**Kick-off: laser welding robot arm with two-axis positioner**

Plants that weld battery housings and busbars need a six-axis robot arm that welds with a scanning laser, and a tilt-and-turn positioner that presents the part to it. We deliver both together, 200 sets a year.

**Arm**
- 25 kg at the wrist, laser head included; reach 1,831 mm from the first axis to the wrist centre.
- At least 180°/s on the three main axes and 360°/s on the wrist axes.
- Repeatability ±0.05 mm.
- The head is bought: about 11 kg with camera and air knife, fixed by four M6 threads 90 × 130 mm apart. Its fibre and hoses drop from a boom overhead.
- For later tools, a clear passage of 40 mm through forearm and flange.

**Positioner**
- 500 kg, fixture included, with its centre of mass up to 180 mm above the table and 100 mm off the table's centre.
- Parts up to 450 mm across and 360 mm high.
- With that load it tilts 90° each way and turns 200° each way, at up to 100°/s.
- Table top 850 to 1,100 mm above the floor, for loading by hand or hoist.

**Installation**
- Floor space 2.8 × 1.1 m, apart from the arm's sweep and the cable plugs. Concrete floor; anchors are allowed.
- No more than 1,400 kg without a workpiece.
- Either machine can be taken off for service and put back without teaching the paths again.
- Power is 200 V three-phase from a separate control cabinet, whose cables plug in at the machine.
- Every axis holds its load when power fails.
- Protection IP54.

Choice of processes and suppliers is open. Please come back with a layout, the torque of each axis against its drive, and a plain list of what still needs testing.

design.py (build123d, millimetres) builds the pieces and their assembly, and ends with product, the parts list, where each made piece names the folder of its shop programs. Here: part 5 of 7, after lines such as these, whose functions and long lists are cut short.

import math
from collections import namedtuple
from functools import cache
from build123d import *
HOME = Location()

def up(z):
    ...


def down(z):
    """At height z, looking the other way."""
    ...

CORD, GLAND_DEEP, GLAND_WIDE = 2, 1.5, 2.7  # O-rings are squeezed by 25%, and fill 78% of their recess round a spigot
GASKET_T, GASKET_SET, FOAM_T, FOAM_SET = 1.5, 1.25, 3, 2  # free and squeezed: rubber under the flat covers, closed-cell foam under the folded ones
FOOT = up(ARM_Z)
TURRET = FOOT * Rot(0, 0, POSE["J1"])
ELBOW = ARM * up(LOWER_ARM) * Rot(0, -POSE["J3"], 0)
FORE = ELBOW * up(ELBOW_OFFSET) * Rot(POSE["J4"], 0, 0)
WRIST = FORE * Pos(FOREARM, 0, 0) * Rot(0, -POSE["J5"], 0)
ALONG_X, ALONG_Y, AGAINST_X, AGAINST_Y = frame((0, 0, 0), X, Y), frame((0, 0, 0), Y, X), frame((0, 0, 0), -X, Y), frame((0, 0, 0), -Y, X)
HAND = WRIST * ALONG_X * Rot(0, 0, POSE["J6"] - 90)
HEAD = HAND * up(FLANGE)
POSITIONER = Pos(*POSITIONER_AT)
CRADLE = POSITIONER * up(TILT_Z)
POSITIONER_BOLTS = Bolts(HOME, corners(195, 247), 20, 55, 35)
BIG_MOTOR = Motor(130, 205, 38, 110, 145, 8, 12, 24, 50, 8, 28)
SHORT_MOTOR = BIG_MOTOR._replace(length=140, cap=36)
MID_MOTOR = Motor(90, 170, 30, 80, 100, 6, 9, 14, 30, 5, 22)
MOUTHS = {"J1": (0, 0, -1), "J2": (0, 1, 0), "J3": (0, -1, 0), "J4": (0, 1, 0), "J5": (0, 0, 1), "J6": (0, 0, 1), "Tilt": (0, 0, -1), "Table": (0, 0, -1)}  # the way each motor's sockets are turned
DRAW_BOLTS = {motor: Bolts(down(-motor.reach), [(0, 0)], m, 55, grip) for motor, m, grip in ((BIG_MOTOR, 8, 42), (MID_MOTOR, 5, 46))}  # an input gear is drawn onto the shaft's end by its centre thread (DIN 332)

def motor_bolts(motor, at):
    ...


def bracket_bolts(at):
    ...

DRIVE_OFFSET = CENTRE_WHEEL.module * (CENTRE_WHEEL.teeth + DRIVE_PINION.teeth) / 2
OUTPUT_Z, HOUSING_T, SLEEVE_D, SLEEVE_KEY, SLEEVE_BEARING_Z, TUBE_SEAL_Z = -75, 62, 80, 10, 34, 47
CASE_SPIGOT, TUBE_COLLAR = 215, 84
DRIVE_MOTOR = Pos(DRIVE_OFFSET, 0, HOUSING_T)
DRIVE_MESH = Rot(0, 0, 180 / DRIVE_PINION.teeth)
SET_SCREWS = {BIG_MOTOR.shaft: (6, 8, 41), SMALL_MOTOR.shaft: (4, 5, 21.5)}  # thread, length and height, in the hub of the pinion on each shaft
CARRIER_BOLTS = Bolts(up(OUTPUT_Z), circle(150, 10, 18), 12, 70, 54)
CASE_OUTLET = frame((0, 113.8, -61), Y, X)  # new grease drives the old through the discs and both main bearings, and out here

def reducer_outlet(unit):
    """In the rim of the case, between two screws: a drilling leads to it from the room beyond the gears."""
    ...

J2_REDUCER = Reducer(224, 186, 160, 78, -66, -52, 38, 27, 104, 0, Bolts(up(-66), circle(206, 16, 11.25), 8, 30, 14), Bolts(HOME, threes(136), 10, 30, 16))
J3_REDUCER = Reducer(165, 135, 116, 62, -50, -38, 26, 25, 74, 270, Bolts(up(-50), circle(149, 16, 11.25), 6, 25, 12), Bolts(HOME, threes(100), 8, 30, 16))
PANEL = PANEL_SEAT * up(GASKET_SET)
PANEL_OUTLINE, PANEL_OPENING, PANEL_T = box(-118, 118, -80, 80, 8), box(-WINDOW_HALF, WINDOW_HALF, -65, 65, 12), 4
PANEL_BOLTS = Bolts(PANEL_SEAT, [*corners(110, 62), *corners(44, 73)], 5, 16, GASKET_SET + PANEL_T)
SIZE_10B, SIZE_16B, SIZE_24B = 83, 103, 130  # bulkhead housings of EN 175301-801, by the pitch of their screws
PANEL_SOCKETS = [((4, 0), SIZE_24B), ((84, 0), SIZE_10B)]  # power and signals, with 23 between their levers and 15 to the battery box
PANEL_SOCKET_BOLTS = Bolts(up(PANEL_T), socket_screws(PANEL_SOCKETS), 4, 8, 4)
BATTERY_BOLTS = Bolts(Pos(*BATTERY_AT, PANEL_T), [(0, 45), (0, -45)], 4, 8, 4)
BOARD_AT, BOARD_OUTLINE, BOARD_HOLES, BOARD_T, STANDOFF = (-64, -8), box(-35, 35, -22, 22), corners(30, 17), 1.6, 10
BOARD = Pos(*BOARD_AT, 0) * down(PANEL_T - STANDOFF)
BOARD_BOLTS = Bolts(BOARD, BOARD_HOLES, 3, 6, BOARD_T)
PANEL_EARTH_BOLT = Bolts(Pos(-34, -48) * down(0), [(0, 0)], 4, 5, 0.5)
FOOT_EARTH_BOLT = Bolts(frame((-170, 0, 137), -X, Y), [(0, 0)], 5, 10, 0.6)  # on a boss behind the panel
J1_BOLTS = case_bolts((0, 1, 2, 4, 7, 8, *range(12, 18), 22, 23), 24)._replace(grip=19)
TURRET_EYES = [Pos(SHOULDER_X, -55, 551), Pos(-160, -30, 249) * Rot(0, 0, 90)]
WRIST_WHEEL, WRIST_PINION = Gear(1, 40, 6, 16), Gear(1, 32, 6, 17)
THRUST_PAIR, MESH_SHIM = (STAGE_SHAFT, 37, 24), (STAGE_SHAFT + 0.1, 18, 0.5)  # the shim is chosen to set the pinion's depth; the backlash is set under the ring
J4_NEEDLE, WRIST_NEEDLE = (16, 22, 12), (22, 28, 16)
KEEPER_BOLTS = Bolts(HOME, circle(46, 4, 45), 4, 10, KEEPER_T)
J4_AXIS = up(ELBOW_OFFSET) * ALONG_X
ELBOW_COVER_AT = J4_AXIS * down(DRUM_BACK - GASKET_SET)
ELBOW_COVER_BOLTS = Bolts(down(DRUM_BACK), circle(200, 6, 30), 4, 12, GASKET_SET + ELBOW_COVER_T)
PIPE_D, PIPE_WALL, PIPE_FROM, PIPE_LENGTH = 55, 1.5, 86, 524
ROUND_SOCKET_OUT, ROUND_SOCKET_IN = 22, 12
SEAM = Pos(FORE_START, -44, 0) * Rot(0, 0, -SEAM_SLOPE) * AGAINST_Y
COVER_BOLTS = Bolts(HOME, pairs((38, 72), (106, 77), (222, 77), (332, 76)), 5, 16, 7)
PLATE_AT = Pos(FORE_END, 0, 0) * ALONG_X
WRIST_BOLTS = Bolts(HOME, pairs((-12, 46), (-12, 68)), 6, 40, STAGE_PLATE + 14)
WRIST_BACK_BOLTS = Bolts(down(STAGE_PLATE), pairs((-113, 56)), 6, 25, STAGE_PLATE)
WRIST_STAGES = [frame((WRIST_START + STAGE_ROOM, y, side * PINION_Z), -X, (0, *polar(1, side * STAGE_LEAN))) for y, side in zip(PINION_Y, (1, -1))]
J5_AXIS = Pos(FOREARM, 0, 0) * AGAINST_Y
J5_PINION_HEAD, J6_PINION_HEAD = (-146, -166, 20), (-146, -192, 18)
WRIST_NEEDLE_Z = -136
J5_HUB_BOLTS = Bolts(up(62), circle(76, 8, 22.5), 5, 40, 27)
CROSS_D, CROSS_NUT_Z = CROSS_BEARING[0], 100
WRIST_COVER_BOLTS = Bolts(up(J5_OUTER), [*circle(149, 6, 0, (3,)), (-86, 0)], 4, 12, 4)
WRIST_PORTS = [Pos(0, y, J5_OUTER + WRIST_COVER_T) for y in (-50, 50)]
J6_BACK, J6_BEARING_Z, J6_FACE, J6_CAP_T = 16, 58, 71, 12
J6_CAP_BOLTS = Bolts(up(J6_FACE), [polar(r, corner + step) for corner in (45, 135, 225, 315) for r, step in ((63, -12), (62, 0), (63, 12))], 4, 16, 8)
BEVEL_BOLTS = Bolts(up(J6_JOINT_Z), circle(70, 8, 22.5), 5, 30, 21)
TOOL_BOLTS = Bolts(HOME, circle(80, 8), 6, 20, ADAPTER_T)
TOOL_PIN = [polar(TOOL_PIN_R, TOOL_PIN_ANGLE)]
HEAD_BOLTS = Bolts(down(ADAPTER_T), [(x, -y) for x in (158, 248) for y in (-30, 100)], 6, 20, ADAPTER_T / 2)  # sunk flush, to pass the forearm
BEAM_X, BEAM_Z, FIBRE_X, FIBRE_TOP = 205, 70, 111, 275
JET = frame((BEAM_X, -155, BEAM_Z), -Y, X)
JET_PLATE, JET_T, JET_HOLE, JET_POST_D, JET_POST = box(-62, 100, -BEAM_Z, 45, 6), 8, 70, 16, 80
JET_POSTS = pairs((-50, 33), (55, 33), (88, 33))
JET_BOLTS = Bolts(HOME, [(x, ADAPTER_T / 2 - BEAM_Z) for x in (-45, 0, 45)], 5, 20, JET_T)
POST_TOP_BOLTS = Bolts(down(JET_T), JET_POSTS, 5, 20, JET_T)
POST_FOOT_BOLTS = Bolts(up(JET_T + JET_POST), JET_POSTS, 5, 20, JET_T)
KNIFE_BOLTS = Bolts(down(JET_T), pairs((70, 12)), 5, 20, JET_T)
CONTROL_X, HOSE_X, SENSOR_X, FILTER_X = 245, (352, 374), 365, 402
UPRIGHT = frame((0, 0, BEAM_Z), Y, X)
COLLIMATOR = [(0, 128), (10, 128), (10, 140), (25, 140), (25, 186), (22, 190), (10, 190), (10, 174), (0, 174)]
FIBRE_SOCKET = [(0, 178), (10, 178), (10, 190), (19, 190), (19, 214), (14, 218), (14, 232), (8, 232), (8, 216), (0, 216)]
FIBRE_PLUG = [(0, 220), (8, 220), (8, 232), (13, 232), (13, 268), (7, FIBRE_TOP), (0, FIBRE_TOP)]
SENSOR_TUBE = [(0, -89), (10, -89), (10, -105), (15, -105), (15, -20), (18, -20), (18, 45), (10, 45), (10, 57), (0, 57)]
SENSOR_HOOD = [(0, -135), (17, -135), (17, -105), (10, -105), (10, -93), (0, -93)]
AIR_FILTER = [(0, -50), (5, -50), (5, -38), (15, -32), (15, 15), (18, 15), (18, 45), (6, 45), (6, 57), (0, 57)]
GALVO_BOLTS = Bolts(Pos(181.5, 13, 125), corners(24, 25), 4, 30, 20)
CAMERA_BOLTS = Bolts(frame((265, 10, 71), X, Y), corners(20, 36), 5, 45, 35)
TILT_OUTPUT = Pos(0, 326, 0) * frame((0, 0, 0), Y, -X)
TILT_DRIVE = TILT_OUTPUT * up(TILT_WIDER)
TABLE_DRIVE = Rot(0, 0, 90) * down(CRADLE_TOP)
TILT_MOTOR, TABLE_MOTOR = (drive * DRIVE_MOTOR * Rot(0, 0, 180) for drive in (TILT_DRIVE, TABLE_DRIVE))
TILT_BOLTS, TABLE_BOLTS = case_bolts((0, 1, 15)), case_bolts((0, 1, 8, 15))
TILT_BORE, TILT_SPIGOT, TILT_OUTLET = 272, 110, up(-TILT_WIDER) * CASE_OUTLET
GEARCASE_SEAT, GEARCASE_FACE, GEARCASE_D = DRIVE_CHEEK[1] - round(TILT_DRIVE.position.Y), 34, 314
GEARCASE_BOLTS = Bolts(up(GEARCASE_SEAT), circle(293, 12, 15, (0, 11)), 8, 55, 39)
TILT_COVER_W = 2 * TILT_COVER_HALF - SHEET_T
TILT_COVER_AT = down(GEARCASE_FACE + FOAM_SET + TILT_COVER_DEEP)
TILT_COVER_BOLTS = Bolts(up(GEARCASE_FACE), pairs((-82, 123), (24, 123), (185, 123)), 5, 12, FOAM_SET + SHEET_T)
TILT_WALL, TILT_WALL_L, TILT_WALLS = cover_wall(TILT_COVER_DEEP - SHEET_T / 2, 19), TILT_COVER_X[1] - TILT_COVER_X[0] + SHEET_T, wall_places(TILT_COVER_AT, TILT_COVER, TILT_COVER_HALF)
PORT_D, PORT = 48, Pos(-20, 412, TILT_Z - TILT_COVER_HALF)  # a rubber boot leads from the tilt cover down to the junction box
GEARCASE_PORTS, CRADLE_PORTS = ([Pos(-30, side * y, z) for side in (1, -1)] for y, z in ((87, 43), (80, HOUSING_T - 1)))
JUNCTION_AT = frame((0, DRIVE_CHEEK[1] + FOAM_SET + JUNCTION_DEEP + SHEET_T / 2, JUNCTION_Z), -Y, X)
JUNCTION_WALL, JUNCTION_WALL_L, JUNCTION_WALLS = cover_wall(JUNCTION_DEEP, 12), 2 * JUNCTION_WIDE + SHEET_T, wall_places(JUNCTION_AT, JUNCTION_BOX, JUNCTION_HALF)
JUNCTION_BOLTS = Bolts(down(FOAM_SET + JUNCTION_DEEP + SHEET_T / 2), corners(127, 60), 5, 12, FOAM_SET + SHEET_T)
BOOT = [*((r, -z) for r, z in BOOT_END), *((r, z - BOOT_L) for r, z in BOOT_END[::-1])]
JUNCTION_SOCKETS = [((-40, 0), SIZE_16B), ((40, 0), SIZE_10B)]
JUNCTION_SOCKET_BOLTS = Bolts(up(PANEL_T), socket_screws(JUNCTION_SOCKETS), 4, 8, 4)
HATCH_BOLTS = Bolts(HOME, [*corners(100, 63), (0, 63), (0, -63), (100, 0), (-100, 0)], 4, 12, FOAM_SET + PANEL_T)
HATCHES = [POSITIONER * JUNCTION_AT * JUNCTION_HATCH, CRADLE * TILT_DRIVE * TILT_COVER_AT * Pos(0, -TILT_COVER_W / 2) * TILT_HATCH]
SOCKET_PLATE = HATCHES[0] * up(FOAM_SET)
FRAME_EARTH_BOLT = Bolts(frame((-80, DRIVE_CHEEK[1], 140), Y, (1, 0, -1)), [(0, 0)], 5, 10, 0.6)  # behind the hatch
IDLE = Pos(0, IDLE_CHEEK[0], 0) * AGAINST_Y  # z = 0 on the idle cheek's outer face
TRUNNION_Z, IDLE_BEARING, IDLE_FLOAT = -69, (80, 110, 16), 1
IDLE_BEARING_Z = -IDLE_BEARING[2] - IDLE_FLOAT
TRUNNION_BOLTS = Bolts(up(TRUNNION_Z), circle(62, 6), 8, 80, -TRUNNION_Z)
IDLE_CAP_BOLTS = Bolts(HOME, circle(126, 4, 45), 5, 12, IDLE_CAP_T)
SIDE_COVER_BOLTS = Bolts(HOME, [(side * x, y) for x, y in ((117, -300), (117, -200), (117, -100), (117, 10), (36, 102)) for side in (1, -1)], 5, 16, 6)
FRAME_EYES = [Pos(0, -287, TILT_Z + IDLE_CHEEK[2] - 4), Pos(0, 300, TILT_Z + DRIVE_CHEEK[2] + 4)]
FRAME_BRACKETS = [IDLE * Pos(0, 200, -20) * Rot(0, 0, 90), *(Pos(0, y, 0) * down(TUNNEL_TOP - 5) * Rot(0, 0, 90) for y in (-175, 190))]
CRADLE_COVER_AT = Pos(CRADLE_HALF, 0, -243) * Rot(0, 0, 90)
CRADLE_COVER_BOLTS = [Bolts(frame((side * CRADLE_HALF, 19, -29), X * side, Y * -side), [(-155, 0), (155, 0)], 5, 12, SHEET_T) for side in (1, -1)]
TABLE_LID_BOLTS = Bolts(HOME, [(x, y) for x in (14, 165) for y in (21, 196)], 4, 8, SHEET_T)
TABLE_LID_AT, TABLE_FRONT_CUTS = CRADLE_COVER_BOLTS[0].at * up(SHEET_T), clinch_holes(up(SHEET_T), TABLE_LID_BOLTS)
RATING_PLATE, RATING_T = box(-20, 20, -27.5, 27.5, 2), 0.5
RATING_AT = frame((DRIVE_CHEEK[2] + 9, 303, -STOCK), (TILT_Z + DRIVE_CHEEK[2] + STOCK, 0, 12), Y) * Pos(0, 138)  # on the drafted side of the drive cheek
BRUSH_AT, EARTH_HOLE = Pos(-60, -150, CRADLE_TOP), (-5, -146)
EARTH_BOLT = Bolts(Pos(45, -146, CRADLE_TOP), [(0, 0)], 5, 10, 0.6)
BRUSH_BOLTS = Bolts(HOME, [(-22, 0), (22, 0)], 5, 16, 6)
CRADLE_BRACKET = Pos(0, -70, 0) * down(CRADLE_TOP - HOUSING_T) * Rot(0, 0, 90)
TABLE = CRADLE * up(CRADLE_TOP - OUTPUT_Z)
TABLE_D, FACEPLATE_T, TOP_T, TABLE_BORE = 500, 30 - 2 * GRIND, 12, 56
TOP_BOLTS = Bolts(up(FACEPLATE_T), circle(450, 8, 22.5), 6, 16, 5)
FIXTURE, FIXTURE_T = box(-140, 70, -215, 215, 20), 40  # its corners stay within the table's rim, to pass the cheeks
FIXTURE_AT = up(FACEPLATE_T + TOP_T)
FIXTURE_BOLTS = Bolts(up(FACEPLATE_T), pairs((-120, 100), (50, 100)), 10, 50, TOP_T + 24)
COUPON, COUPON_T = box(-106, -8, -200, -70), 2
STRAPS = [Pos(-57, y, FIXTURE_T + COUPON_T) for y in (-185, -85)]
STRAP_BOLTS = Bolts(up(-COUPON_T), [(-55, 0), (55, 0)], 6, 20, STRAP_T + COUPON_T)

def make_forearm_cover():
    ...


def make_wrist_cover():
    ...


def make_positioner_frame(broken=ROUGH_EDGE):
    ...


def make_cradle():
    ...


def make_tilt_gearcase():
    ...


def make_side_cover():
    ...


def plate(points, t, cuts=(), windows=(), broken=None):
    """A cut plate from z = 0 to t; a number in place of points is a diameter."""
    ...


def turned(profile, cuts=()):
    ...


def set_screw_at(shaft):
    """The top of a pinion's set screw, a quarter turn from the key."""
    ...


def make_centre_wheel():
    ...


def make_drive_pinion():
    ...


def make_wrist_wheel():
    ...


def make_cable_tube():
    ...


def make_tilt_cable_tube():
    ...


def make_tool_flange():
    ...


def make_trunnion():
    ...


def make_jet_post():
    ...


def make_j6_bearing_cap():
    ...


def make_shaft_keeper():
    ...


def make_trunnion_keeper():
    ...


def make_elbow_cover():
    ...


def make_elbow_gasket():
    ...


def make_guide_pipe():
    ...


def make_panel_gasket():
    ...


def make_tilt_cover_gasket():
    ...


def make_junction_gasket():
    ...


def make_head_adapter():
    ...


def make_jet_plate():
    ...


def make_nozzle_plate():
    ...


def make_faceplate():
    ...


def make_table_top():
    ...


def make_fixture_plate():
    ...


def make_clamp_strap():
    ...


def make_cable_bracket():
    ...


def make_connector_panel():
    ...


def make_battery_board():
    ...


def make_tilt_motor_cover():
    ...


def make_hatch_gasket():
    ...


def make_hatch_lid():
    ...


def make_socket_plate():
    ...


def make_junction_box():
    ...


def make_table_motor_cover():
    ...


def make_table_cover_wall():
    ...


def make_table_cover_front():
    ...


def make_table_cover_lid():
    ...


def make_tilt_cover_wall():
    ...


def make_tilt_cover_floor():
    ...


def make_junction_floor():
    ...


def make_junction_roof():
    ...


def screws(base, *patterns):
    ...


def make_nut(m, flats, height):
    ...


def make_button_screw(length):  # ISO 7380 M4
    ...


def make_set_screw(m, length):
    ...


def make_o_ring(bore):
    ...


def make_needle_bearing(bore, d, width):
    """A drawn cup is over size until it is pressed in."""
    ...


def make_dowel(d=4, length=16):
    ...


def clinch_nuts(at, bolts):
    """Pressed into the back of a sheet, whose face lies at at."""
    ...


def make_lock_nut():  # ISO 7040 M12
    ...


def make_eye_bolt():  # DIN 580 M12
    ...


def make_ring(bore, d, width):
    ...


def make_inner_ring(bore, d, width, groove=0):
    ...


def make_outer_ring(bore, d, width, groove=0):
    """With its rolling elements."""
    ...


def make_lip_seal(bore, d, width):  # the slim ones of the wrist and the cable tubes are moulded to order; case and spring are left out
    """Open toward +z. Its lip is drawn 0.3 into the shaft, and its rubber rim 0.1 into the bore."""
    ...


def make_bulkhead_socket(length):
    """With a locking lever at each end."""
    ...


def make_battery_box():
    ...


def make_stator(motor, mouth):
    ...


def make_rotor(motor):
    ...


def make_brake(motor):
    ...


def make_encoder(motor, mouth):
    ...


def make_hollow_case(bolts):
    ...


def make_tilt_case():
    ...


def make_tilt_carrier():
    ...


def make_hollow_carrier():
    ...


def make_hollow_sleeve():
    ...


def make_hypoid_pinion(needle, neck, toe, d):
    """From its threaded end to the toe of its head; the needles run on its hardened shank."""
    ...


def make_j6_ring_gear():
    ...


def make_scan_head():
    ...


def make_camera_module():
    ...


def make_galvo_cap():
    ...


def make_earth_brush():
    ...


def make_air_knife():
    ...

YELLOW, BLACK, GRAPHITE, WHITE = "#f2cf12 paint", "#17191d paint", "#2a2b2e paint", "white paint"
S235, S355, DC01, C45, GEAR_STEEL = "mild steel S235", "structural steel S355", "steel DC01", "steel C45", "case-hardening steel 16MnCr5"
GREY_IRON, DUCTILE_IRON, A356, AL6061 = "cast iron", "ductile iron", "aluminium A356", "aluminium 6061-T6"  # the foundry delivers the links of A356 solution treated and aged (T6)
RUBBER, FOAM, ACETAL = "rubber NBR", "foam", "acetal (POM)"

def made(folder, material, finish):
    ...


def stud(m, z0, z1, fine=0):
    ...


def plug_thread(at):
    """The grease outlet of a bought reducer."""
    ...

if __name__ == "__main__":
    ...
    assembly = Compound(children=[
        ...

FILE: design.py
        WRIST * ALONG_X * up(J6_BEARING_Z) * make_outer_ring(80, 110, 13),  # J6 bearing outer ring-1
        WRIST * ALONG_X * up(J6_FACE) * make_j6_bearing_cap(),  # J6 bearing cap-1
        *screws(WRIST * ALONG_X, J6_CAP_BOLTS),  # J6 cap screw
        WRIST * ALONG_X * down(J6_FACE + 10) * make_lip_seal(96, 108, 6),  # J6 front seal-1
        HAND * make_tool_flange(),  # Tool flange-1
        *screws(HAND, BEVEL_BOLTS),  # Flange screw
        *screws(WRIST * AGAINST_Y, J5_HUB_BOLTS),  # J5 hub screw
        WRIST * AGAINST_Y * make_j6_ring_gear(),  # J6 ring gear-1
        WRIST * AGAINST_Y * up(CROSS_NUT_Z) * make_lock_nut(),  # Cross shaft nut-1
        FORE * WRIST_STAGES[0] * up(WRIST_NEEDLE_Z) * make_needle_bearing(*WRIST_NEEDLE),  # Wrist needle bearing-1
        FORE * WRIST_STAGES[0] * make_hypoid_pinion(WRIST_NEEDLE, *J5_PINION_HEAD),  # J5 hypoid pinion-1
        FORE * WRIST_STAGES[0] * down(-THRUST_PAIR[2]) * make_ring(*MESH_SHIM),  # Mesh shim-2
        FORE * WRIST_STAGES[0] * up(-THRUST_PAIR[2]) * make_inner_ring(*THRUST_PAIR),  # Thrust pair inner ring-2
        FORE * WRIST_STAGES[0] * up(-THRUST_PAIR[2]) * make_outer_ring(*THRUST_PAIR),  # Thrust pair outer ring-2
        FORE * WRIST_STAGES[0] * make_shaft_keeper(),  # Shaft keeper-2
        *[at * make_button_screw(KEEPER_BOLTS.length) for at in KEEPER_BOLTS.places(FORE * WRIST_STAGES[0])],  # Keeper screw
        FORE * WRIST_STAGES[1] * up(WRIST_NEEDLE_Z) * make_needle_bearing(*WRIST_NEEDLE),  # Wrist needle bearing-2
        FORE * WRIST_STAGES[1] * make_hypoid_pinion(WRIST_NEEDLE, *J6_PINION_HEAD),  # J6 hypoid pinion-1
        FORE * WRIST_STAGES[1] * down(-THRUST_PAIR[2]) * make_ring(*MESH_SHIM),  # Mesh shim-3
        FORE * WRIST_STAGES[1] * up(-THRUST_PAIR[2]) * make_inner_ring(*THRUST_PAIR),  # Thrust pair inner ring-3
        FORE * WRIST_STAGES[1] * up(-THRUST_PAIR[2]) * make_outer_ring(*THRUST_PAIR),  # Thrust pair outer ring-3
        FORE * WRIST_STAGES[1] * make_shaft_keeper(),  # Shaft keeper-3
        *[at * make_button_screw(KEEPER_BOLTS.length) for at in KEEPER_BOLTS.places(FORE * WRIST_STAGES[1])],  # Keeper screw
        FORE * WRIST_STAGES[0] * make_wrist_wheel(),  # Wrist wheel-2
        FORE * WRIST_STAGES[0] * up(WRIST_WHEEL.z1) * make_nut(8, 13, 6.8),  # Shaft nut-2
        FORE * WRIST_STAGES[1] * make_wrist_wheel(),  # Wrist wheel-3
        FORE * WRIST_STAGES[1] * up(WRIST_WHEEL.z1) * make_nut(8, 13, 6.8),  # Shaft nut-3
        FORE * J5_AXIS * make_wrist_cover(),  # Wrist cover-1
        *screws(FORE * J5_AXIS, WRIST_COVER_BOLTS),  # Wrist cover screw
        *[FORE * J5_AXIS * at * make_set_screw(10, 8) for at in WRIST_PORTS],  # Grease plug
        *screws(FORE * PLATE_AT, WRIST_BOLTS),  # Wrist screw
        *screws(FORE * PLATE_AT, WRIST_BACK_BOLTS),  # Wrist back screw
        FOOT * PANEL * up(-GASKET_T) * make_panel_gasket(),  # Panel gasket-1
        FOOT * PANEL * make_connector_panel(),  # Connector panel-1
        *[FOOT * PANEL * BOARD * Pos(x, y, -STANDOFF) * make_ring(3, 4.2, STANDOFF) for x, y in BOARD_HOLES],  # Standoff
        FOOT * PANEL * up(PANEL_T) * Pos(*PANEL_SOCKETS[0][0]) * make_bulkhead_socket(SIZE_24B),  # Power socket-1
        FOOT * PANEL * up(PANEL_T) * Pos(*PANEL_SOCKETS[1][0]) * make_bulkhead_socket(SIZE_10B),  # Signal socket-1
        *screws(FOOT * PANEL, PANEL_SOCKET_BOLTS),  # Socket screw
        FOOT * PANEL * BATTERY_BOLTS.at * make_battery_box(),  # Battery box-1
        *screws(FOOT * PANEL, BATTERY_BOLTS),  # Socket screw
        FOOT * PANEL * PANEL_EARTH_BOLT.at * make_ring(4.3, 8, PANEL_EARTH_BOLT.grip),  # Panel earth lock washer-1
        *screws(FOOT * PANEL, PANEL_EARTH_BOLT),  # Panel earth screw
        FOOT * PANEL * BOARD * make_battery_board(),  # Battery board-1
        *screws(FOOT * PANEL, BOARD_BOLTS),  # Board screw
        *screws(FOOT, PANEL_BOLTS),  # Panel screw
        FORE * SEAM * make_forearm_cover(),  # Forearm cover-1
        *screws(FORE * SEAM, COVER_BOLTS),  # Forearm cover screw
        ELBOW * ELBOW_COVER_AT * up(-GASKET_T) * make_elbow_gasket(),  # Elbow gasket-1
        ELBOW * ELBOW_COVER_AT * make_elbow_cover(),  # Elbow cover-1
        ELBOW * J4_AXIS * up(PIPE_FROM) * make_guide_pipe(),  # Guide pipe-1
        *screws(ELBOW * J4_AXIS, ELBOW_COVER_BOLTS),  # Elbow cover screw
        POSITIONER * make_positioner_frame(),  # Positioner frame-1
        POSITIONER * RATING_AT * plate(RATING_PLATE, RATING_T),  # Rating plate-1
        POSITIONER * FRAME_BRACKETS[0] * make_cable_bracket(),  # Cable bracket-8
        *screws(POSITIONER, bracket_bolts(FRAME_BRACKETS[0])),  # Bracket screw
        POSITIONER * FRAME_BRACKETS[1] * make_cable_bracket(),  # Cable bracket-9
        *screws(POSITIONER, bracket_bolts(FRAME_BRACKETS[1])),  # Bracket screw
        POSITIONER * FRAME_BRACKETS[2] * make_cable_bracket(),  # Cable bracket-10
        *screws(POSITIONER, bracket_bolts(FRAME_BRACKETS[2])),  # Bracket screw
        POSITIONER * FRAME_EYES[0] * make_eye_bolt(),  # Eye bolt-2
        POSITIONER * FRAME_EYES[1] * make_eye_bolt(),  # Eye bolt-3
        TURRET * TURRET_EYES[1] * make_eye_bolt(),  # Eye bolt-4
        *screws(POSITIONER, POSITIONER_BOLTS),  # Positioner screw
        TABLE * make_faceplate(),  # Faceplate-1
        CRADLE * TABLE_DRIVE * make_hollow_case(TABLE_BOLTS),  # Table reducer case-1
        CRADLE * TABLE_DRIVE * make_hollow_carrier(),  # Table reducer carrier-1
        CRADLE * TABLE_DRIVE * make_hollow_sleeve(),  # Table reducer sleeve-1
        CRADLE * TABLE_DRIVE * CASE_OUTLET * make_set_screw(8, 8),  # Small grease plug-8
        CRADLE * TABLE_DRIVE * make_cable_tube(),  # Cable tube-2
        *screws(CRADLE * TABLE_DRIVE, CARRIER_BOLTS),  # Carrier screw
        CRADLE * TABLE_DRIVE * make_centre_wheel(),  # Centre wheel-2
        CRADLE * TABLE_DRIVE * up(SLEEVE_BEARING_Z) * make_inner_ring(80, 100, 10, groove=1),  # Sleeve bearing inner ring-2
        CRADLE * TABLE_DRIVE * up(SLEEVE_BEARING_Z) * make_outer_ring(80, 100, 10, groove=1),  # Sleeve bearing outer ring-2
        CRADLE * make_cradle(),  # Cradle-1
        CRADLE * TABLE_DRIVE * down(0) * up(-GLAND_DEEP / 2) * make_o_ring(CASE_SPIGOT),  # Case O-ring-2
        *[CRADLE * TABLE_DRIVE * at * make_set_screw(10, 8) for at in CRADLE_PORTS],  # Grease plug
        CRADLE * BRUSH_AT * make_earth_brush(),  # Earth brush-1
        *screws(CRADLE * BRUSH_AT, BRUSH_BOLTS),  # Brush screw
        CRADLE * EARTH_BOLT.at * make_ring(5.3, 10, EARTH_BOLT.grip),  # Earth lock washer-1
        *screws(CRADLE, EARTH_BOLT),  # Earth screw
        *screws(CRADLE * TABLE_DRIVE, TABLE_BOLTS),  # Case screw
        CRADLE * TABLE_DRIVE * down(TUBE_SEAL_Z + 8) * make_lip_seal(64, 80, 8),  # Tube seal-2
        CRADLE * TABLE_MOTOR * up(-GLAND_DEEP / 2) * make_o_ring(BIG_MOTOR.spigot),  # Large motor O-ring-3
        CRADLE * TABLE_MOTOR * make_stator(SHORT_MOTOR, MOUTHS["Table"]),  # Table motor stator-1
        CRADLE * TABLE_DRIVE * DRIVE_MOTOR * DRIVE_MESH * make_rotor(SHORT_MOTOR),  # Table motor rotor-1
        CRADLE * TABLE_MOTOR * make_brake(SHORT_MOTOR),  # Table motor brake-1
        CRADLE * TABLE_MOTOR * make_encoder(SHORT_MOTOR, MOUTHS["Table"]),  # Table motor encoder-1
        CRADLE * TABLE_DRIVE * Pos(DRIVE_OFFSET, 0) * DRIVE_MESH * make_drive_pinion(),  # Drive pinion-2
        CRADLE * TABLE_DRIVE * Pos(DRIVE_OFFSET, 0) * DRIVE_MESH * set_screw_at(BIG_MOTOR.shaft) * make_set_screw(*SET_SCREWS[BIG_MOTOR.shaft][:2]),  # Drive set screw-2
        *screws(CRADLE * TABLE_MOTOR, motor_bolts(BIG_MOTOR, HOME)),  # Large motor screw
        CRADLE * CRADLE_BRACKET * make_cable_bracket(),  # Cable bracket-11
        *screws(CRADLE, bracket_bolts(CRADLE_BRACKET)),  # Bracket screw
        CRADLE * TILT_DRIVE * make_tilt_case(),  # Tilt reducer case-1
        CRADLE * TILT_DRIVE * make_tilt_carrier(),  # Tilt reducer carrier-1
        CRADLE * TILT_DRIVE * make_hollow_sleeve(),  # Tilt reducer sleeve-1
        CRADLE * TILT_DRIVE * TILT_OUTLET * make_set_screw(8, 8),  # Small grease plug-9
        CRADLE * TILT_DRIVE * make_tilt_cable_tube(),  # Tilt cable tube-1
        *screws(CRADLE * TILT_OUTPUT, CARRIER_BOLTS),  # Carrier screw
        CRADLE * TILT_DRIVE * make_centre_wheel(),  # Centre wheel-3
        CRADLE * TILT_DRIVE * up(SLEEVE_BEARING_Z) * make_inner_ring(80, 100, 10, groove=1),  # Sleeve bearing inner ring-3
        CRADLE * TILT_DRIVE * up(SLEEVE_BEARING_Z) * make_outer_ring(80, 100, 10, groove=1),  # Sleeve bearing outer ring-3
        CRADLE * TILT_DRIVE * make_tilt_gearcase(),  # Tilt gearcase-1
        CRADLE * TILT_DRIVE * down(0) * up(-GLAND_DEEP / 2) * make_o_ring(CASE_SPIGOT),  # Case O-ring-3
        *[CRADLE * TILT_DRIVE * at * make_set_screw(10, 8) for at in GEARCASE_PORTS],  # Grease plug
        *screws(CRADLE * TILT_DRIVE, TILT_BOLTS),  # Case screw
        *screws(CRADLE * TILT_DRIVE, GEARCASE_BOLTS),  # Gearcase screw
        CRADLE * TILT_DRIVE * down(TUBE_SEAL_Z + 8) * make_lip_seal(64, 80, 8),  # Tube seal-3
        CRADLE * TILT_MOTOR * up(-GLAND_DEEP / 2) * make_o_ring(BIG_MOTOR.spigot),  # Large motor O-ring-4
        CRADLE * TILT_MOTOR * make_stator(SHORT_MOTOR, MOUTHS["Tilt"]),  # Tilt motor stator-1
        CRADLE * TILT_DRIVE * DRIVE_MOTOR * DRIVE_MESH * make_rotor(SHORT_MOTOR),  # Tilt motor rotor-1
        CRADLE * TILT_MOTOR * make_brake(SHORT_MOTOR),  # Tilt motor brake-1
        CRADLE * TILT_MOTOR * make_encoder(SHORT_MOTOR, MOUTHS["Tilt"]),  # Tilt motor encoder-1
        CRADLE * TILT_DRIVE * Pos(DRIVE_OFFSET, 0) * DRIVE_MESH * make_drive_pinion(),  # Drive pinion-3
        CRADLE * TILT_DRIVE * Pos(DRIVE_OFFSET, 0) * DRIVE_MESH * set_screw_at(BIG_MOTOR.shaft) * make_set_screw(*SET_SCREWS[BIG_MOTOR.shaft][:2]),  # Drive set screw-3
        *screws(CRADLE * TILT_MOTOR, motor_bolts(BIG_MOTOR, HOME)),  # Large motor screw
        POSITIONER * FRAME_EARTH_BOLT.at * make_ring(5.3, 10, FRAME_EARTH_BOLT.grip),  # Earth lock washer-2
        *screws(POSITIONER, FRAME_EARTH_BOLT),  # Earth screw
        FOOT * FOOT_EARTH_BOLT.at * make_ring(5.3, 10, FOOT_EARTH_BOLT.grip),  # Earth lock washer-3
        *screws(FOOT, FOOT_EARTH_BOLT),  # Earth screw
        CRADLE * IDLE * make_trunnion(),  # Trunnion-1
        *screws(CRADLE * IDLE, TRUNNION_BOLTS),  # Trunnion screw
        CRADLE * IDLE * up(IDLE_BEARING_Z) * make_inner_ring(*IDLE_BEARING, groove=1),  # Trunnion bearing inner ring-1
        CRADLE * IDLE * up(IDLE_BEARING_Z) * make_outer_ring(*IDLE_BEARING, groove=1),  # Trunnion bearing outer ring-1
        CRADLE * IDLE * make_trunnion_keeper(),  # Trunnion keeper-1
        *screws(CRADLE * IDLE, IDLE_CAP_BOLTS),  # Trunnion keeper screw
        CRADLE * TILT_DRIVE * up(GEARCASE_FACE + FOAM_SET - FOAM_T) * make_tilt_cover_gasket(),  # Tilt cover gasket-1
        CRADLE * TILT_DRIVE * TILT_COVER_AT * Pos(0, -TILT_COVER_W / 2) * make_tilt_motor_cover(),  # Tilt motor cover-1
        CRADLE * TILT_DRIVE * TILT_WALLS[0] * make_tilt_cover_wall(),  # Tilt cover wall-1
        CRADLE * TILT_DRIVE * TILT_WALLS[1] * make_tilt_cover_floor(),  # Tilt cover floor-1

        POSITIONER * PORT * turned(BOOT),  # Cable boot-1
        *screws(CRADLE * TILT_DRIVE, TILT_COVER_BOLTS),  # Sheet cover screw
        POSITIONER * JUNCTION_AT * make_junction_box(),  # Junction box-1
        POSITIONER * JUNCTION_WALLS[0] * make_junction_floor(),  # Junction floor-1
        POSITIONER * JUNCTION_WALLS[1] * make_junction_roof(),  # Junction roof-1
        POSITIONER * JUNCTION_AT * JUNCTION_BOLTS.at * up(FOAM_SET - FOAM_T) * make_junction_gasket(),  # Junction gasket-1
        *[nut for at in HATCHES for nut in clinch_nuts(at, HATCH_BOLTS)],  # Clinch nut
        *[at * up(FOAM_SET - FOAM_T) * make_hatch_gasket() for at in HATCHES],  # Hatch gasket
        SOCKET_PLATE * make_socket_plate(),  # Socket plate-1
        SOCKET_PLATE * up(PANEL_T) * Pos(*JUNCTION_SOCKETS[0][0]) * make_bulkhead_socket(SIZE_16B),  # Positioner socket-1
        SOCKET_PLATE * up(PANEL_T) * Pos(*JUNCTION_SOCKETS[1][0]) * make_bulkhead_socket(SIZE_10B),  # Signal socket-2
        *screws(SOCKET_PLATE, JUNCTION_SOCKET_BOLTS),  # Junction socket screw
        HATCHES[1] * up(FOAM_SET) * make_hatch_lid(),  # Hatch lid-1
        *[screw for at in HATCHES for screw in screws(at, HATCH_BOLTS)],  # Hatch screw
        *screws(POSITIONER * JUNCTION_AT, JUNCTION_BOLTS),  # Sheet cover screw
        CRADLE * IDLE * make_side_cover(),  # Side cover-1
        *screws(CRADLE * IDLE, SIDE_COVER_BOLTS),  # Side cover screw
        CRADLE * CRADLE_COVER_AT * make_table_motor_cover(),  # Table motor cover-1
        CRADLE * CRADLE_COVER_BOLTS[0].at * make_table_cover_front(),  # Table cover front-1
        *clinch_nuts(CRADLE * TABLE_LID_AT, TABLE_LID_BOLTS),  # Clinch nut
        CRADLE * TABLE_LID_AT * make_table_cover_lid(),  # Table cover lid-1
        *[at * make_button_screw(TABLE_LID_BOLTS.length) for at in TABLE_LID_BOLTS.places(CRADLE * TABLE_LID_AT)],  # Lid screw
        *screws(CRADLE, CRADLE_COVER_BOLTS[0]),  # Sheet cover screw
        CRADLE * CRADLE_COVER_BOLTS[1].at * make_table_cover_wall(),  # Table cover wall-1
        *screws(CRADLE, CRADLE_COVER_BOLTS[1]),  # Sheet cover screw
        TABLE * up(FACEPLATE_T) * make_table_top(),  # Table top-1
        *screws(TABLE, TOP_BOLTS),  # Table top screw
        TABLE * FIXTURE_AT * make_fixture_plate(),  # Fixture plate-1
        *screws(TABLE, FIXTURE_BOLTS),  # Fixture screw
        TABLE * FIXTURE_AT * up(FIXTURE_T) * plate(COUPON, COUPON_T),  # Workpiece-1
        *[TABLE * FIXTURE_AT * at * make_clamp_strap() for at in STRAPS],  # Clamp strap
        *screws(TABLE * FIXTURE_AT * STRAPS[0], STRAP_BOLTS),  # Strap screw
        *screws(TABLE * FIXTURE_AT * STRAPS[1], STRAP_BOLTS),  # Strap screw
        *[HEAD * Pos(x, y, -8) * make_dowel() for x, y in TOOL_PIN],  # Dowel
        HEAD * make_head_adapter(),  # Head adapter-1
        HEAD * make_scan_head(),  # Scan head-1
        *screws(HEAD, HEAD_BOLTS),  # Head screw
        HEAD * make_galvo_cap(),  # Galvo cap-1
        *screws(HEAD, GALVO_BOLTS),  # Galvo cap screw
        HEAD * make_camera_module(),  # Camera module-1
        *screws(HEAD, CAMERA_BOLTS),  # Camera screw
        HEAD * Pos(FIBRE_X, 0) * UPRIGHT * turned(COLLIMATOR),  # Collimator-1
        HEAD * Pos(FIBRE_X, 0) * UPRIGHT * turned(FIBRE_SOCKET),  # Fibre socket-1
        HEAD * Pos(FIBRE_X, 0) * UPRIGHT * turned(FIBRE_PLUG),  # Fibre plug-1
        HEAD * Pos(SENSOR_X, 0) * UPRIGHT * turned(SENSOR_TUBE),  # Sensor tube-1
        HEAD * Pos(SENSOR_X, 0) * UPRIGHT * turned(SENSOR_HOOD),  # Sensor hood-1
        HEAD * Pos(FILTER_X, 0) * UPRIGHT * turned(AIR_FILTER),  # Air filter-1
        HEAD * JET * make_jet_plate(),  # Jet plate-1
        *[HEAD * JET * Pos(x, y, JET_T) * make_jet_post() for x, y in JET_POSTS],  # Jet post
        *screws(HEAD * JET, POST_TOP_BOLTS),  # Jet screw
        HEAD * JET * make_air_knife(),  # Air knife-1
        *screws(HEAD * JET, KNIFE_BOLTS),  # Jet screw
        HEAD * JET * up(JET_T + JET_POST) * make_nozzle_plate(),  # Nozzle plate-1
        *screws(HEAD * JET, POST_FOOT_BOLTS),  # Jet screw
        *screws(HEAD * JET, JET_BOLTS),  # Jet screw
        *screws(HEAD, TOOL_BOLTS),  # Tool screw
    ])

    product = {
        "name": "Six-axis laser welding robot arm with two-axis positioner",
        "yearly": 200,
        "pieces": {
            "Levelling pad": made("levelling_pad", S235, BLACK),
            "Cross member": made("cross_member", S235, BLACK),
            "Skid rail": made("skid_rail", S235, BLACK),
            "Skid end": made("skid_end", S235, BLACK),
            "Deck": made("deck", S235, BLACK),
            "Arm pad": made("arm_pad", S235, BLACK),
            "Stand pad": made("stand_pad", S235, BLACK),
            "Floor lug": made("floor_lug", S235, BLACK),
            "Gusset": made("gusset", S235, BLACK),
            "Jack screw": {"bought": "ISO4017 M16x50", "finish": "blackened steel"},
            "Jack nut": {"bought": "ISO4035 M16", "finish": "blackened steel"},
            "Floor anchor": {"bought": "concrete anchor bolt 16 x 150, drawn down to the floor", "material": "steel", "finish": "blackened steel", "grams": 115},
            "Arm riser base": made("arm_riser_base", S235, BLACK),
            "Column half": made("column_half", S235, BLACK),
            "Arm riser top": made("arm_riser_top", S235, BLACK),
            "Riser screw": {"bought": "ISO4762 M16x45", "finish": "blackened steel"},
            "Mounting dowel": {"bought": "ISO2338 12x35"},
            "Shim plate": made("shim_plate", S235, BLACK),
            "Stand base": made("stand_base", S235, BLACK),
            "Stand web": made("stand_web", S235, BLACK),
            "Stand wall": made("stand_wall", S235, BLACK),
            "Stand channel": made("stand_channel", S235, BLACK),
            "Stand top": made("stand_top", S235, BLACK),
            "Sign plate": made("sign_plate", S235, WHITE),
            "Stand screw": {"bought": "ISO4762 M16x65", "finish": "blackened steel"},
            "Stand dowel": {"bought": "ISO2338 12x55"},
            "Foot": made("foot", GREY_IRON, GRAPHITE),
            "Cable bracket": made("cable_bracket", S235, BLACK),
            "Bracket screw": {"bought": "ISO4762 M6x12", "finish": "blackened steel"},
            "Foot screw": {"bought": "ISO4762 M16x40", "finish": "blackened steel"},
            "J1 stop block": made("j1_stop_block", S355, "blackened steel"),
            "Stop screw": {"bought": "ISO4762 M16x35", "finish": "blackened steel"},
            "J1 reducer case": {"bought": "hollow cycloidal reducer size 120C 1:36.75 with angular-contact main bearings and seals (J1)", "material": "steel", "finish": BLACK, "grams": 9500, "threads": J1_BOLTS.threads() + plug_thread(CASE_OUTLET)},
            "J1 reducer carrier": {"bought": "hollow cycloidal reducer size 120C 1:36.75 with angular-contact main bearings and seals (J1)", "material": "steel", "finish": "blackened steel", "grams": 10500},
            "J1 reducer sleeve": {"bought": "hollow cycloidal reducer size 120C 1:36.75 with angular-contact main bearings and seals (J1)", "material": "steel", "finish": "steel", "grams": 900},
            "Cable tube": made("cable_tube", C45, "steel"),
            "Carrier screw": {"bought": "ISO4762 M12x70", "finish": "blackened steel"},
            "Centre wheel": made("centre_wheel", GEAR_STEEL, "steel"),
            "Sleeve bearing inner ring": {"bought": "ball bearing 6816 80x100x10", "material": "bearing steel 100Cr6", "finish": "steel", "grams": 60},
            "Sleeve bearing outer ring": {"bought": "ball bearing 6816 80x100x10", "material": "bearing steel 100Cr6", "finish": "steel", "grams": 90},
            "Turret": made("turret", DUCTILE_IRON, YELLOW),
            "J1 stop dog": {"bought": "ISO4762 M16x25", "finish": "blackened steel"},
            "J2 stop dog": {"bought": "ISO4762 M16x25", "finish": "blackened steel"},
            "J3 stop dog": {"bought": "ISO4762 M16x25", "finish": "blackened steel"},
            "Dog sleeve": {"bought": "polyurethane buffer sleeve 24 x 32 x 16, 90 Shore A", "material": "TPU", "finish": "black rubber", "grams": 7},
            "Case O-ring": {"bought": "ORING 215x2", "material": "rubber NBR", "finish": "black rubber"},
            "J2 carrier O-ring": {"bought": "ORING 104x2", "material": "rubber NBR", "finish": "black rubber"},
            "Case screw": {"bought": "ISO4762 M10x40", "finish": "blackened steel"},
            "Eye bolt": {"bought": "eye bolt DIN 580 M12", "material": "steel", "finish": "zinc steel", "grams": 180, "threads": stud(12, 0, -20.5)},
            "Grease plug": {"bought": "taper plug DIN 906, 10 x 1 thread", "material": "steel", "finish": "blackened steel", "grams": 3, "threads": stud(10, 0, -8, 1)},
            "Small grease plug": {"bought": "taper plug DIN 906, 8 x 1 thread", "material": "steel", "finish": "blackened steel", "grams": 2, "threads": stud(8, 0, -8, 1)},
            "Buffer": {"bought": "polyurethane buffer pad 45 x 16 x 14, 90 Shore A", "material": "TPU", "finish": "#ece8d8 plastic", "grams": 15},
            "Lower arm": made("lower_arm", DUCTILE_IRON, YELLOW),
            "J2 reducer case": {"bought": "cycloidal reducer of 224 flange, 1320 N m, 1:145.61 with angular-contact main bearings, seals and input gear", "material": "steel", "finish": BLACK, "grams": 6100, "threads": plug_thread(reducer_outlet(J2_REDUCER))},
            "J2 reducer carrier": {"bought": "cycloidal reducer of 224 flange, 1320 N m, 1:145.61 with angular-contact main bearings, seals and input gear", "material": "steel", "finish": "blackened steel", "grams": 8340, "threads": J2_REDUCER.carrier_bolts.threads()},
            "J2 case screw": {"bought": "ISO4762 M8x30", "finish": "blackened steel"},
            "J3 reducer case": {"bought": "cycloidal reducer of 165 flange, 500 N m, 1:105 with angular-contact main bearings, seals and input gear", "material": "steel", "finish": BLACK, "grams": 2950, "threads": plug_thread(reducer_outlet(J3_REDUCER))},
            "J3 reducer carrier": {"bought": "cycloidal reducer of 165 flange, 500 N m, 1:105 with angular-contact main bearings, seals and input gear", "material": "steel", "finish": "blackened steel", "grams": 3780, "threads": J3_REDUCER.carrier_bolts.threads()},
            "J3 case screw": {"bought": "ISO4762 M6x25", "finish": "blackened steel"},
            "J2 carrier screw": {"bought": "ISO4762 M10x30", "finish": "blackened steel"},
            "Large motor O-ring": {"bought": "ORING 110x2", "material": "rubber NBR", "finish": "black rubber"},
            "J2 motor stator": {"bought": "AC servo motor 130 flange 200 V 3 kW 14.3 N m 5100 rpm 23 A with 18 N m brake, shaft seal and absolute encoder (J2)", "material": "steel", "finish": GRAPHITE, "grams": 7500},
            "J2 motor rotor": {"bought": "AC servo motor 130 flange 200 V 3 kW 14.3 N m 5100 rpm 23 A with 18 N m brake, shaft seal and absolute encoder (J2)", "material": "steel", "finish": "steel", "grams": 3000, "threads": DRAW_BOLTS[BIG_MOTOR].threads()},
            "J2 motor brake": {"bought": "AC servo motor 130 flange 200 V 3 kW 14.3 N m 5100 rpm 23 A with 18 N m brake, shaft seal and absolute encoder (J2)", "material": "steel", "finish": "steel", "grams": 1500},
            "J2 motor encoder": {"bought": "AC servo motor 130 flange 200 V 3 kW 14.3 N m 5100 rpm 23 A with 18 N m brake, shaft seal and absolute encoder (J2)", "material": "PBT-GF30", "finish": "#d3222f plastic", "grams": 500},
            "J2 input gear": {"bought": "cycloidal reducer of 224 flange, 1320 N m, 1:145.61 with angular-contact main bearings, seals and input gear", "material": "steel", "finish": "steel", "grams": 650},
            "J2 draw bolt": {"bought": "ISO4762 M8x55", "finish": "blackened steel"},
            "Large motor screw": {"bought": "ISO4762 M8x25", "finish": "blackened steel"},
            "Tube seal": {"bought": "radial lip seal 64x80x8", "material": "rubber NBR", "finish": "black rubber", "grams": 26},
            "J1 collar": made("j1_collar", AL6061, "aluminium"),
            "J1 grommet": {"bought": "slit sealing grommet 54 x 12 for two cables", "material": "rubber NBR", "finish": "black rubber", "grams": 28},
            "J1 motor stator": {"bought": "AC servo motor 130 flange 200 V 3 kW 14.3 N m 4000 rpm 18.5 A with 18 N m brake, shaft seal and absolute encoder (J1)", "material": "steel", "finish": GRAPHITE, "grams": 7500},
            "J1 motor rotor": {"bought": "AC servo motor 130 flange 200 V 3 kW 14.3 N m 4000 rpm 18.5 A with 18 N m brake, shaft seal and absolute encoder (J1)", "material": "steel", "finish": "steel", "grams": 3000},
            "J1 motor brake": {"bought": "AC servo motor 130 flange 200 V 3 kW 14.3 N m 4000 rpm 18.5 A with 18 N m brake, shaft seal and absolute encoder (J1)", "material": "steel", "finish": "steel", "grams": 1500},
            "J1 motor encoder": {"bought": "AC servo motor 130 flange 200 V 3 kW 14.3 N m 4000 rpm 18.5 A with 18 N m brake, shaft seal and absolute encoder (J1)", "material": "PBT-GF30", "finish": "#d3222f plastic", "grams": 500},
            "Drive pinion": made("drive_pinion", GEAR_STEEL, "steel"),
            "Drive set screw": {"bought": "cup-point set screw DIN 916, 6 x 8", "material": "steel", "finish": "blackened steel", "grams": 1.2, "threads": stud(6, 0, -8)},
            "Elbow housing": made("elbow_housing", A356, YELLOW),
            "Outlet plate": made("outlet_plate", S235, BLACK),
            "Outlet screw": {"bought": "ISO4762 M4x12", "finish": "blackened steel"},
            "Outlet plug": {"bought": "blanking plug with M20 x 1.5 thread", "material": "PA6", "finish": "#ece8d8 plastic", "grams": 12, "threads": stud(20, 0, -10, 1.5)},
            "J3 carrier O-ring": {"bought": "ORING 74x2", "material": "rubber NBR", "finish": "black rubber"},
            "Wrist power socket": {"bought": "round panel socket size M23, 12 poles 300 V 8 A, with M25 x 1.5 thread and seal", "material": "brass", "finish": "zinc steel", "grams": 70, "threads": stud(25, 0, -ROUND_SOCKET_IN, 1.5)},
            "Wrist signal socket": {"bought": "screened round panel socket size M17, 17 poles 60 V 3 A, with M20 x 1.5 thread and seal", "material": "brass", "finish": "zinc steel", "grams": 45, "threads": stud(20, 0, -ROUND_SOCKET_IN, 1.5)},
            "Pressure plate": made("pressure_plate", S355, "blackened steel"),
            "J3 carrier screw": {"bought": "ISO4762 M8x30", "finish": "blackened steel"},
            "J3 motor O-ring": {"bought": "ORING 76x2", "material": "rubber NBR", "finish": "black rubber"},
            "J3 motor stator": {"bought": "AC servo motor 90 flange 200 V 1.5 kW 7.2 N m 5000 rpm with 9 N m brake, shaft seal and absolute encoder (J3)", "material": "steel", "finish": GRAPHITE, "grams": 3360},
            "J3 motor rotor": {"bought": "AC servo motor 90 flange 200 V 1.5 kW 7.2 N m 5000 rpm with 9 N m brake, shaft seal and absolute encoder (J3)", "material": "steel", "finish": "steel", "grams": 1344, "threads": DRAW_BOLTS[MID_MOTOR].threads()},
            "J3 motor brake": {"bought": "AC servo motor 90 flange 200 V 1.5 kW 7.2 N m 5000 rpm with 9 N m brake, shaft seal and absolute encoder (J3)", "material": "steel", "finish": "steel", "grams": 672},
            "J3 motor encoder": {"bought": "AC servo motor 90 flange 200 V 1.5 kW 7.2 N m 5000 rpm with 9 N m brake, shaft seal and absolute encoder (J3)", "material": "PBT-GF30", "finish": "#d3222f plastic", "grams": 224},
            "J3 input gear": {"bought": "cycloidal reducer of 165 flange, 500 N m, 1:105 with angular-contact main bearings, seals and input gear", "material": "steel", "finish": "steel", "grams": 280},
            "J3 draw bolt": {"bought": "ISO4762 M5x55", "finish": "blackened steel"},
            "J3 motor screw": {"bought": "ISO4762 M6x20", "finish": "blackened steel"},
            "J4 bearing inner ring": {"bought": "crossed roller bearing RB10016 100x140x16", "material": "bearing steel 100Cr6", "finish": "steel", "grams": 332},
            "J4 bearing outer ring": {"bought": "crossed roller bearing RB10016 100x140x16", "material": "bearing steel 100Cr6", "finish": "steel", "grams": 498},
            "J4 bearing cap": made("j4_bearing_cap", C45, "blackened steel"),
            "J4 cap screw": {"bought": "ISO4762 M5x25", "finish": "blackened steel"},
            "J4 front seal": {"bought": "radial lip seal 110x130x12", "material": "rubber NBR", "finish": "black rubber", "grams": 62},
            "Forearm": made("forearm", A356, YELLOW),
            "Wear sleeve": {"bought": "stainless seal wear sleeve for a 110 shaft", "material": "stainless steel 304", "finish": "steel", "grams": 14},
            "J4 spindle": made("j4_spindle", C45, "steel"),
            "J4 ring shim": made("j4_ring_shim", C45, "steel"),
            "J4 ring gear": {"bought": "hypoid reducer gear set 1:56, lapped pair (J4)", "material": "steel", "finish": "steel", "grams": 1350},
            "J4 ring screw": {"bought": "ISO4762 M5x16", "finish": "blackened steel"},
            "J4 spindle screw": {"bought": "ISO4762 M5x60", "finish": "blackened steel"},
            "J4 seal wall": made("j4_seal_wall", AL6061, "aluminium"),
            "J4 wall screw": {"bought": "ISO4762 M4x16", "finish": "blackened steel"},
            "J4 rear seal": {"bought": "radial lip seal 80x95x8", "material": "rubber NBR", "finish": "black rubber", "grams": 27},
            "Lead bracket": made("lead_bracket", DC01, BLACK),
            "Lead bracket screw": {"bought": "ISO4762 M4x10", "finish": "blackened steel"},
            "J4 liner": made("j4_liner", ACETAL, "#ece8d8 plastic"),
            "J4 nose O-ring": {"bought": "ORING 34x2", "material": "rubber NBR", "finish": "black rubber"},
            "J4 pinion housing": made("j4_pinion_housing", AL6061, BLACK),
            "Needle bearing": {"bought": "drawn-cup needle bearing HK1612 16x22x12", "material": "steel", "finish": "steel", "grams": 12},
            "Wrist needle bearing": {"bought": "drawn-cup needle bearing HK2216 22x28x16", "material": "steel", "finish": "steel", "grams": 22},
            "J4 hypoid pinion": {"bought": "hypoid reducer gear set 1:56, lapped pair (J4)", "material": "steel", "finish": "steel", "grams": 180, "threads": stud(8, 15, 23.2)},
            "Mesh shim": {"bought": "shim ring DIN 988 12 x 18 x 0.5", "material": "steel", "finish": "steel", "grams": 0.6},
            "Thrust pair inner ring": {"bought": "angular-contact ball bearings 7301 B, matched back to back, 12x37x24", "material": "bearing steel 100Cr6", "finish": "steel", "grams": 38},
            "Thrust pair outer ring": {"bought": "angular-contact ball bearings 7301 B, matched back to back, 12x37x24", "material": "bearing steel 100Cr6", "finish": "steel", "grams": 86},
            "Shaft keeper": made("shaft_keeper", S355, "blackened steel"),
            "Keeper screw": {"bought": "ISO7380 M4x10", "finish": "blackened steel"},
            "Wrist wheel": made("wrist_wheel", GEAR_STEEL, "steel"),
            "Shaft nut": {"bought": "ISO4032 M8"},
            "Dowel": {"bought": "ISO2338 4x16"},
            "J4 motor plate": made("j4_motor_plate", AL6061, BLACK),
            "Small motor O-ring": {"bought": "ORING 50x2", "material": "rubber NBR", "finish": "black rubber"},
            "J4 motor stator": {"bought": "AC servo motor 60 flange 200 V 0.5 kW 1.3 N m 5000 rpm with 1.5 N m brake, shaft seal and absolute encoder (J4)", "material": "steel", "finish": GRAPHITE, "grams": 960},
            "J4 motor rotor": {"bought": "AC servo motor 60 flange 200 V 0.5 kW 1.3 N m 5000 rpm with 1.5 N m brake, shaft seal and absolute encoder (J4)", "material": "steel", "finish": "steel", "grams": 384},
            "J4 motor brake": {"bought": "AC servo motor 60 flange 200 V 0.5 kW 1.3 N m 5000 rpm with 1.5 N m brake, shaft seal and absolute encoder (J4)", "material": "steel", "finish": "steel", "grams": 192},
            "J4 motor encoder": {"bought": "AC servo motor 60 flange 200 V 0.5 kW 1.3 N m 5000 rpm with 1.5 N m brake, shaft seal and absolute encoder (J4)", "material": "PBT-GF30", "finish": "#d3222f plastic", "grams": 64},
            "Wrist pinion": made("wrist_pinion", GEAR_STEEL, "steel"),
            "Wrist set screw": {"bought": "cup-point set screw DIN 916, 4 x 5", "material": "steel", "finish": "blackened steel", "grams": 0.35, "threads": stud(4, 0, -5)},
            "Small motor screw": {"bought": "ISO4762 M5x16", "finish": "blackened steel"},
            "J4 housing screw": {"bought": "ISO4762 M5x75", "finish": "blackened steel"},
            "Power clip": {"bought": "screw-mount twin cable clip 4.5 mm", "material": "PA6", "finish": "black plastic", "grams": 3},
            "Clip screw": {"bought": "ISO4762 M5x10", "finish": "blackened steel"},
            "Signal clip": {"bought": "screw-mount twin cable clip 4.5 mm, grey", "material": "PA6", "finish": "black plastic", "grams": 3},
            "Wrist motor plate": made("wrist_motor_plate", AL6061, YELLOW),
            "J5 motor stator": {"bought": "AC servo motor 60 flange 200 V 0.5 kW 1.3 N m 5000 rpm with 1.5 N m brake, shaft seal and absolute encoder (J5)", "material": "steel", "finish": GRAPHITE, "grams": 960},
            "J5 motor rotor": {"bought": "AC servo motor 60 flange 200 V 0.5 kW 1.3 N m 5000 rpm with 1.5 N m brake, shaft seal and absolute encoder (J5)", "material": "steel", "finish": "steel", "grams": 384},
            "J5 motor brake": {"bought": "AC servo motor 60 flange 200 V 0.5 kW 1.3 N m 5000 rpm with 1.5 N m brake, shaft seal and absolute encoder (J5)", "material": "steel", "finish": "steel", "grams": 192},
            "J5 motor encoder": {"bought": "AC servo motor 60 flange 200 V 0.5 kW 1.3 N m 5000 rpm with 1.5 N m brake, shaft seal and absolute encoder (J5)", "material": "PBT-GF30", "finish": "#d3222f plastic", "grams": 64},
            "J6 motor stator": {"bought": "AC servo motor 60 flange 200 V 0.5 kW 1.3 N m 5000 rpm with 1.5 N m brake, shaft seal and absolute encoder (J6)", "material": "steel", "finish": GRAPHITE, "grams": 960},
            "J6 motor rotor": {"bought": "AC servo motor 60 flange 200 V 0.5 kW 1.3 N m 5000 rpm with 1.5 N m brake, shaft seal and absolute encoder (J6)", "material": "steel", "finish": "steel", "grams": 384},
            "J6 motor brake": {"bought": "AC servo motor 60 flange 200 V 0.5 kW 1.3 N m 5000 rpm with 1.5 N m brake, shaft seal and absolute encoder (J6)", "material": "steel", "finish": "steel", "grams": 192},
            "J6 motor encoder": {"bought": "AC servo motor 60 flange 200 V 0.5 kW 1.3 N m 5000 rpm with 1.5 N m brake, shaft seal and absolute encoder (J6)", "material": "PBT-GF30", "finish": "#d3222f plastic", "grams": 64},
            "Tool conduit": {"bought": "corrugated conduit, bore 50, with a smooth cuff", "material": "PA6", "finish": "black plastic", "grams": 85},
            "Motor plate screw": {"bought": "ISO4762 M5x16", "finish": "blackened steel"},
            "Wrist frame": made("wrist_frame", A356, GRAPHITE),
            "J5 bearing inner ring": {"bought": "crossed roller bearing SX011818 90x115x13", "material": "bearing steel 100Cr6", "finish": "steel", "grams": 140},
            "J5 bearing outer ring": {"bought": "crossed roller bearing SX011818 90x115x13", "material": "bearing steel 100Cr6", "finish": "steel", "grams": 210},
            "J5 bearing keeper": made("j5_bearing_keeper", S235, "blackened steel"),
            "J5 keeper screw": {"bought": "ISO4762 M4x12", "finish": "blackened steel"},
            "J5 seal": {"bought": "radial lip seal 98x110x6", "material": "rubber NBR", "finish": "black rubber", "grams": 26},
            "J5 hub": made("j5_hub", C45, "blackened steel"),
            "J5 dowel": {"bought": "slotted spring pin ISO 8752 6 x 35", "material": "spring steel", "finish": "blackened steel", "grams": 4.7},
            "Cross bearing outer ring": {"bought": "tapered roller bearing 30202 15x35x11.75", "material": "bearing steel 100Cr6", "finish": "steel", "grams": 22},
            "Cross bearing inner ring": {"bought": "tapered roller bearing 30202 15x35x11.75", "material": "bearing steel 100Cr6", "finish": "steel", "grams": 33},
            "J6 bevel pinion": {"bought": "spiral bevel reducer gear set 1:1.5, lapped pair", "material": "steel", "finish": "steel", "grams": 320, "threads": stud(12, CROSS_NUT_Z - 1, 117)},
            "Cross shaft shim": made("cross_shaft_shim", C45, "steel"),
            "Cross spacer": made("cross_spacer", C45, "steel"),
            "J5 ring shim": made("j5_ring_shim", C45, "steel"),
            "J5 ring gear": {"bought": "hypoid reducer gear set 1:56, lapped pair (J5)", "material": "steel", "finish": "steel", "grams": 600},
            "Wrist body": made("wrist_body", A356, GRAPHITE),
            "J6 rear seal": {"bought": "radial lip seal 58x66x4", "material": "rubber NBR", "finish": "black rubber", "grams": 11},
            "J6 bevel wheel": {"bought": "spiral bevel reducer gear set 1:1.5, lapped pair", "material": "steel", "finish": "steel", "grams": 950, "threads": BEVEL_BOLTS.threads()},
            "Bevel wheel shim": made("bevel_wheel_shim", C45, "steel"),
            "J6 dowel": {"bought": "slotted spring pin ISO 8752 4 x 16", "material": "spring steel", "finish": "blackened steel", "grams": 1},
            "J6 bearing inner ring": {"bought": "crossed roller bearing NRXT8013 80x110x13", "material": "bearing steel 100Cr6", "finish": "steel", "grams": 128},
            "J6 bearing outer ring": {"bought": "crossed roller bearing NRXT8013 80x110x13", "material": "bearing steel 100Cr6", "finish": "steel", "grams": 192},
            "J6 bearing cap": made("j6_bearing_cap", AL6061, GRAPHITE),
            "J6 cap screw": {"bought": "ISO4762 M4x16", "finish": "blackened steel"},
            "J6 front seal": {"bought": "radial lip seal 96x108x6", "material": "rubber NBR", "finish": "black rubber", "grams": 26},
            "Tool flange": made("tool_flange", C45, "blackened steel"),
            "Flange screw": {"bought": "ISO4762 M5x30", "finish": "blackened steel"},
            "J5 hub screw": {"bought": "ISO4762 M5x40", "finish": "blackened steel"},
            "J6 ring gear": {"bought": "hypoid reducer gear set 1:22, lapped pair (J6)", "material": "steel", "finish": "steel", "grams": 280},
            "Cross shaft nut": {"bought": "ISO7040 M12"},
            "J5 hypoid pinion": {"bought": "hypoid reducer gear set 1:56, lapped pair (J5)", "material": "steel", "finish": "steel", "grams": 440, "threads": stud(8, 15, 23.2)},
            "J6 hypoid pinion": {"bought": "hypoid reducer gear set 1:22, lapped pair (J6)", "material": "steel", "finish": "steel", "grams": 480, "threads": stud(8, 15, 23.2)},
            "Wrist cover": made("wrist_cover", A356, BLACK),
            "Wrist cover screw": {"bought": "ISO4762 M4x12", "finish": "blackened steel"},
            "Wrist screw": {"bought": "ISO4762 M6x40", "finish": "blackened steel"},
            "Wrist back screw": {"bought": "ISO4762 M6x25", "finish": "blackened steel"},
            "Panel gasket": made("panel_gasket", RUBBER, "black rubber"),
            "Connector panel": made("connector_panel", S235, BLACK),
            "Standoff": {"bought": "STANDOFF M3x10"},
            "Power socket": {"bought": "heavy-duty bulkhead socket size 24B with two levers, two leading earth terminals and five crimp modules: three of 4 contacts 830 V 40 A, 12 of 250 V 10 A, 17 of 160 V 10 A", "material": "aluminium A380", "finish": "grey paint", "grams": 300},
            "Signal socket": {"bought": "heavy-duty bulkhead socket size 10B with two levers and 42-way crimp insert, 250 V 10 A", "material": "aluminium A380", "finish": "grey paint", "grams": 160},
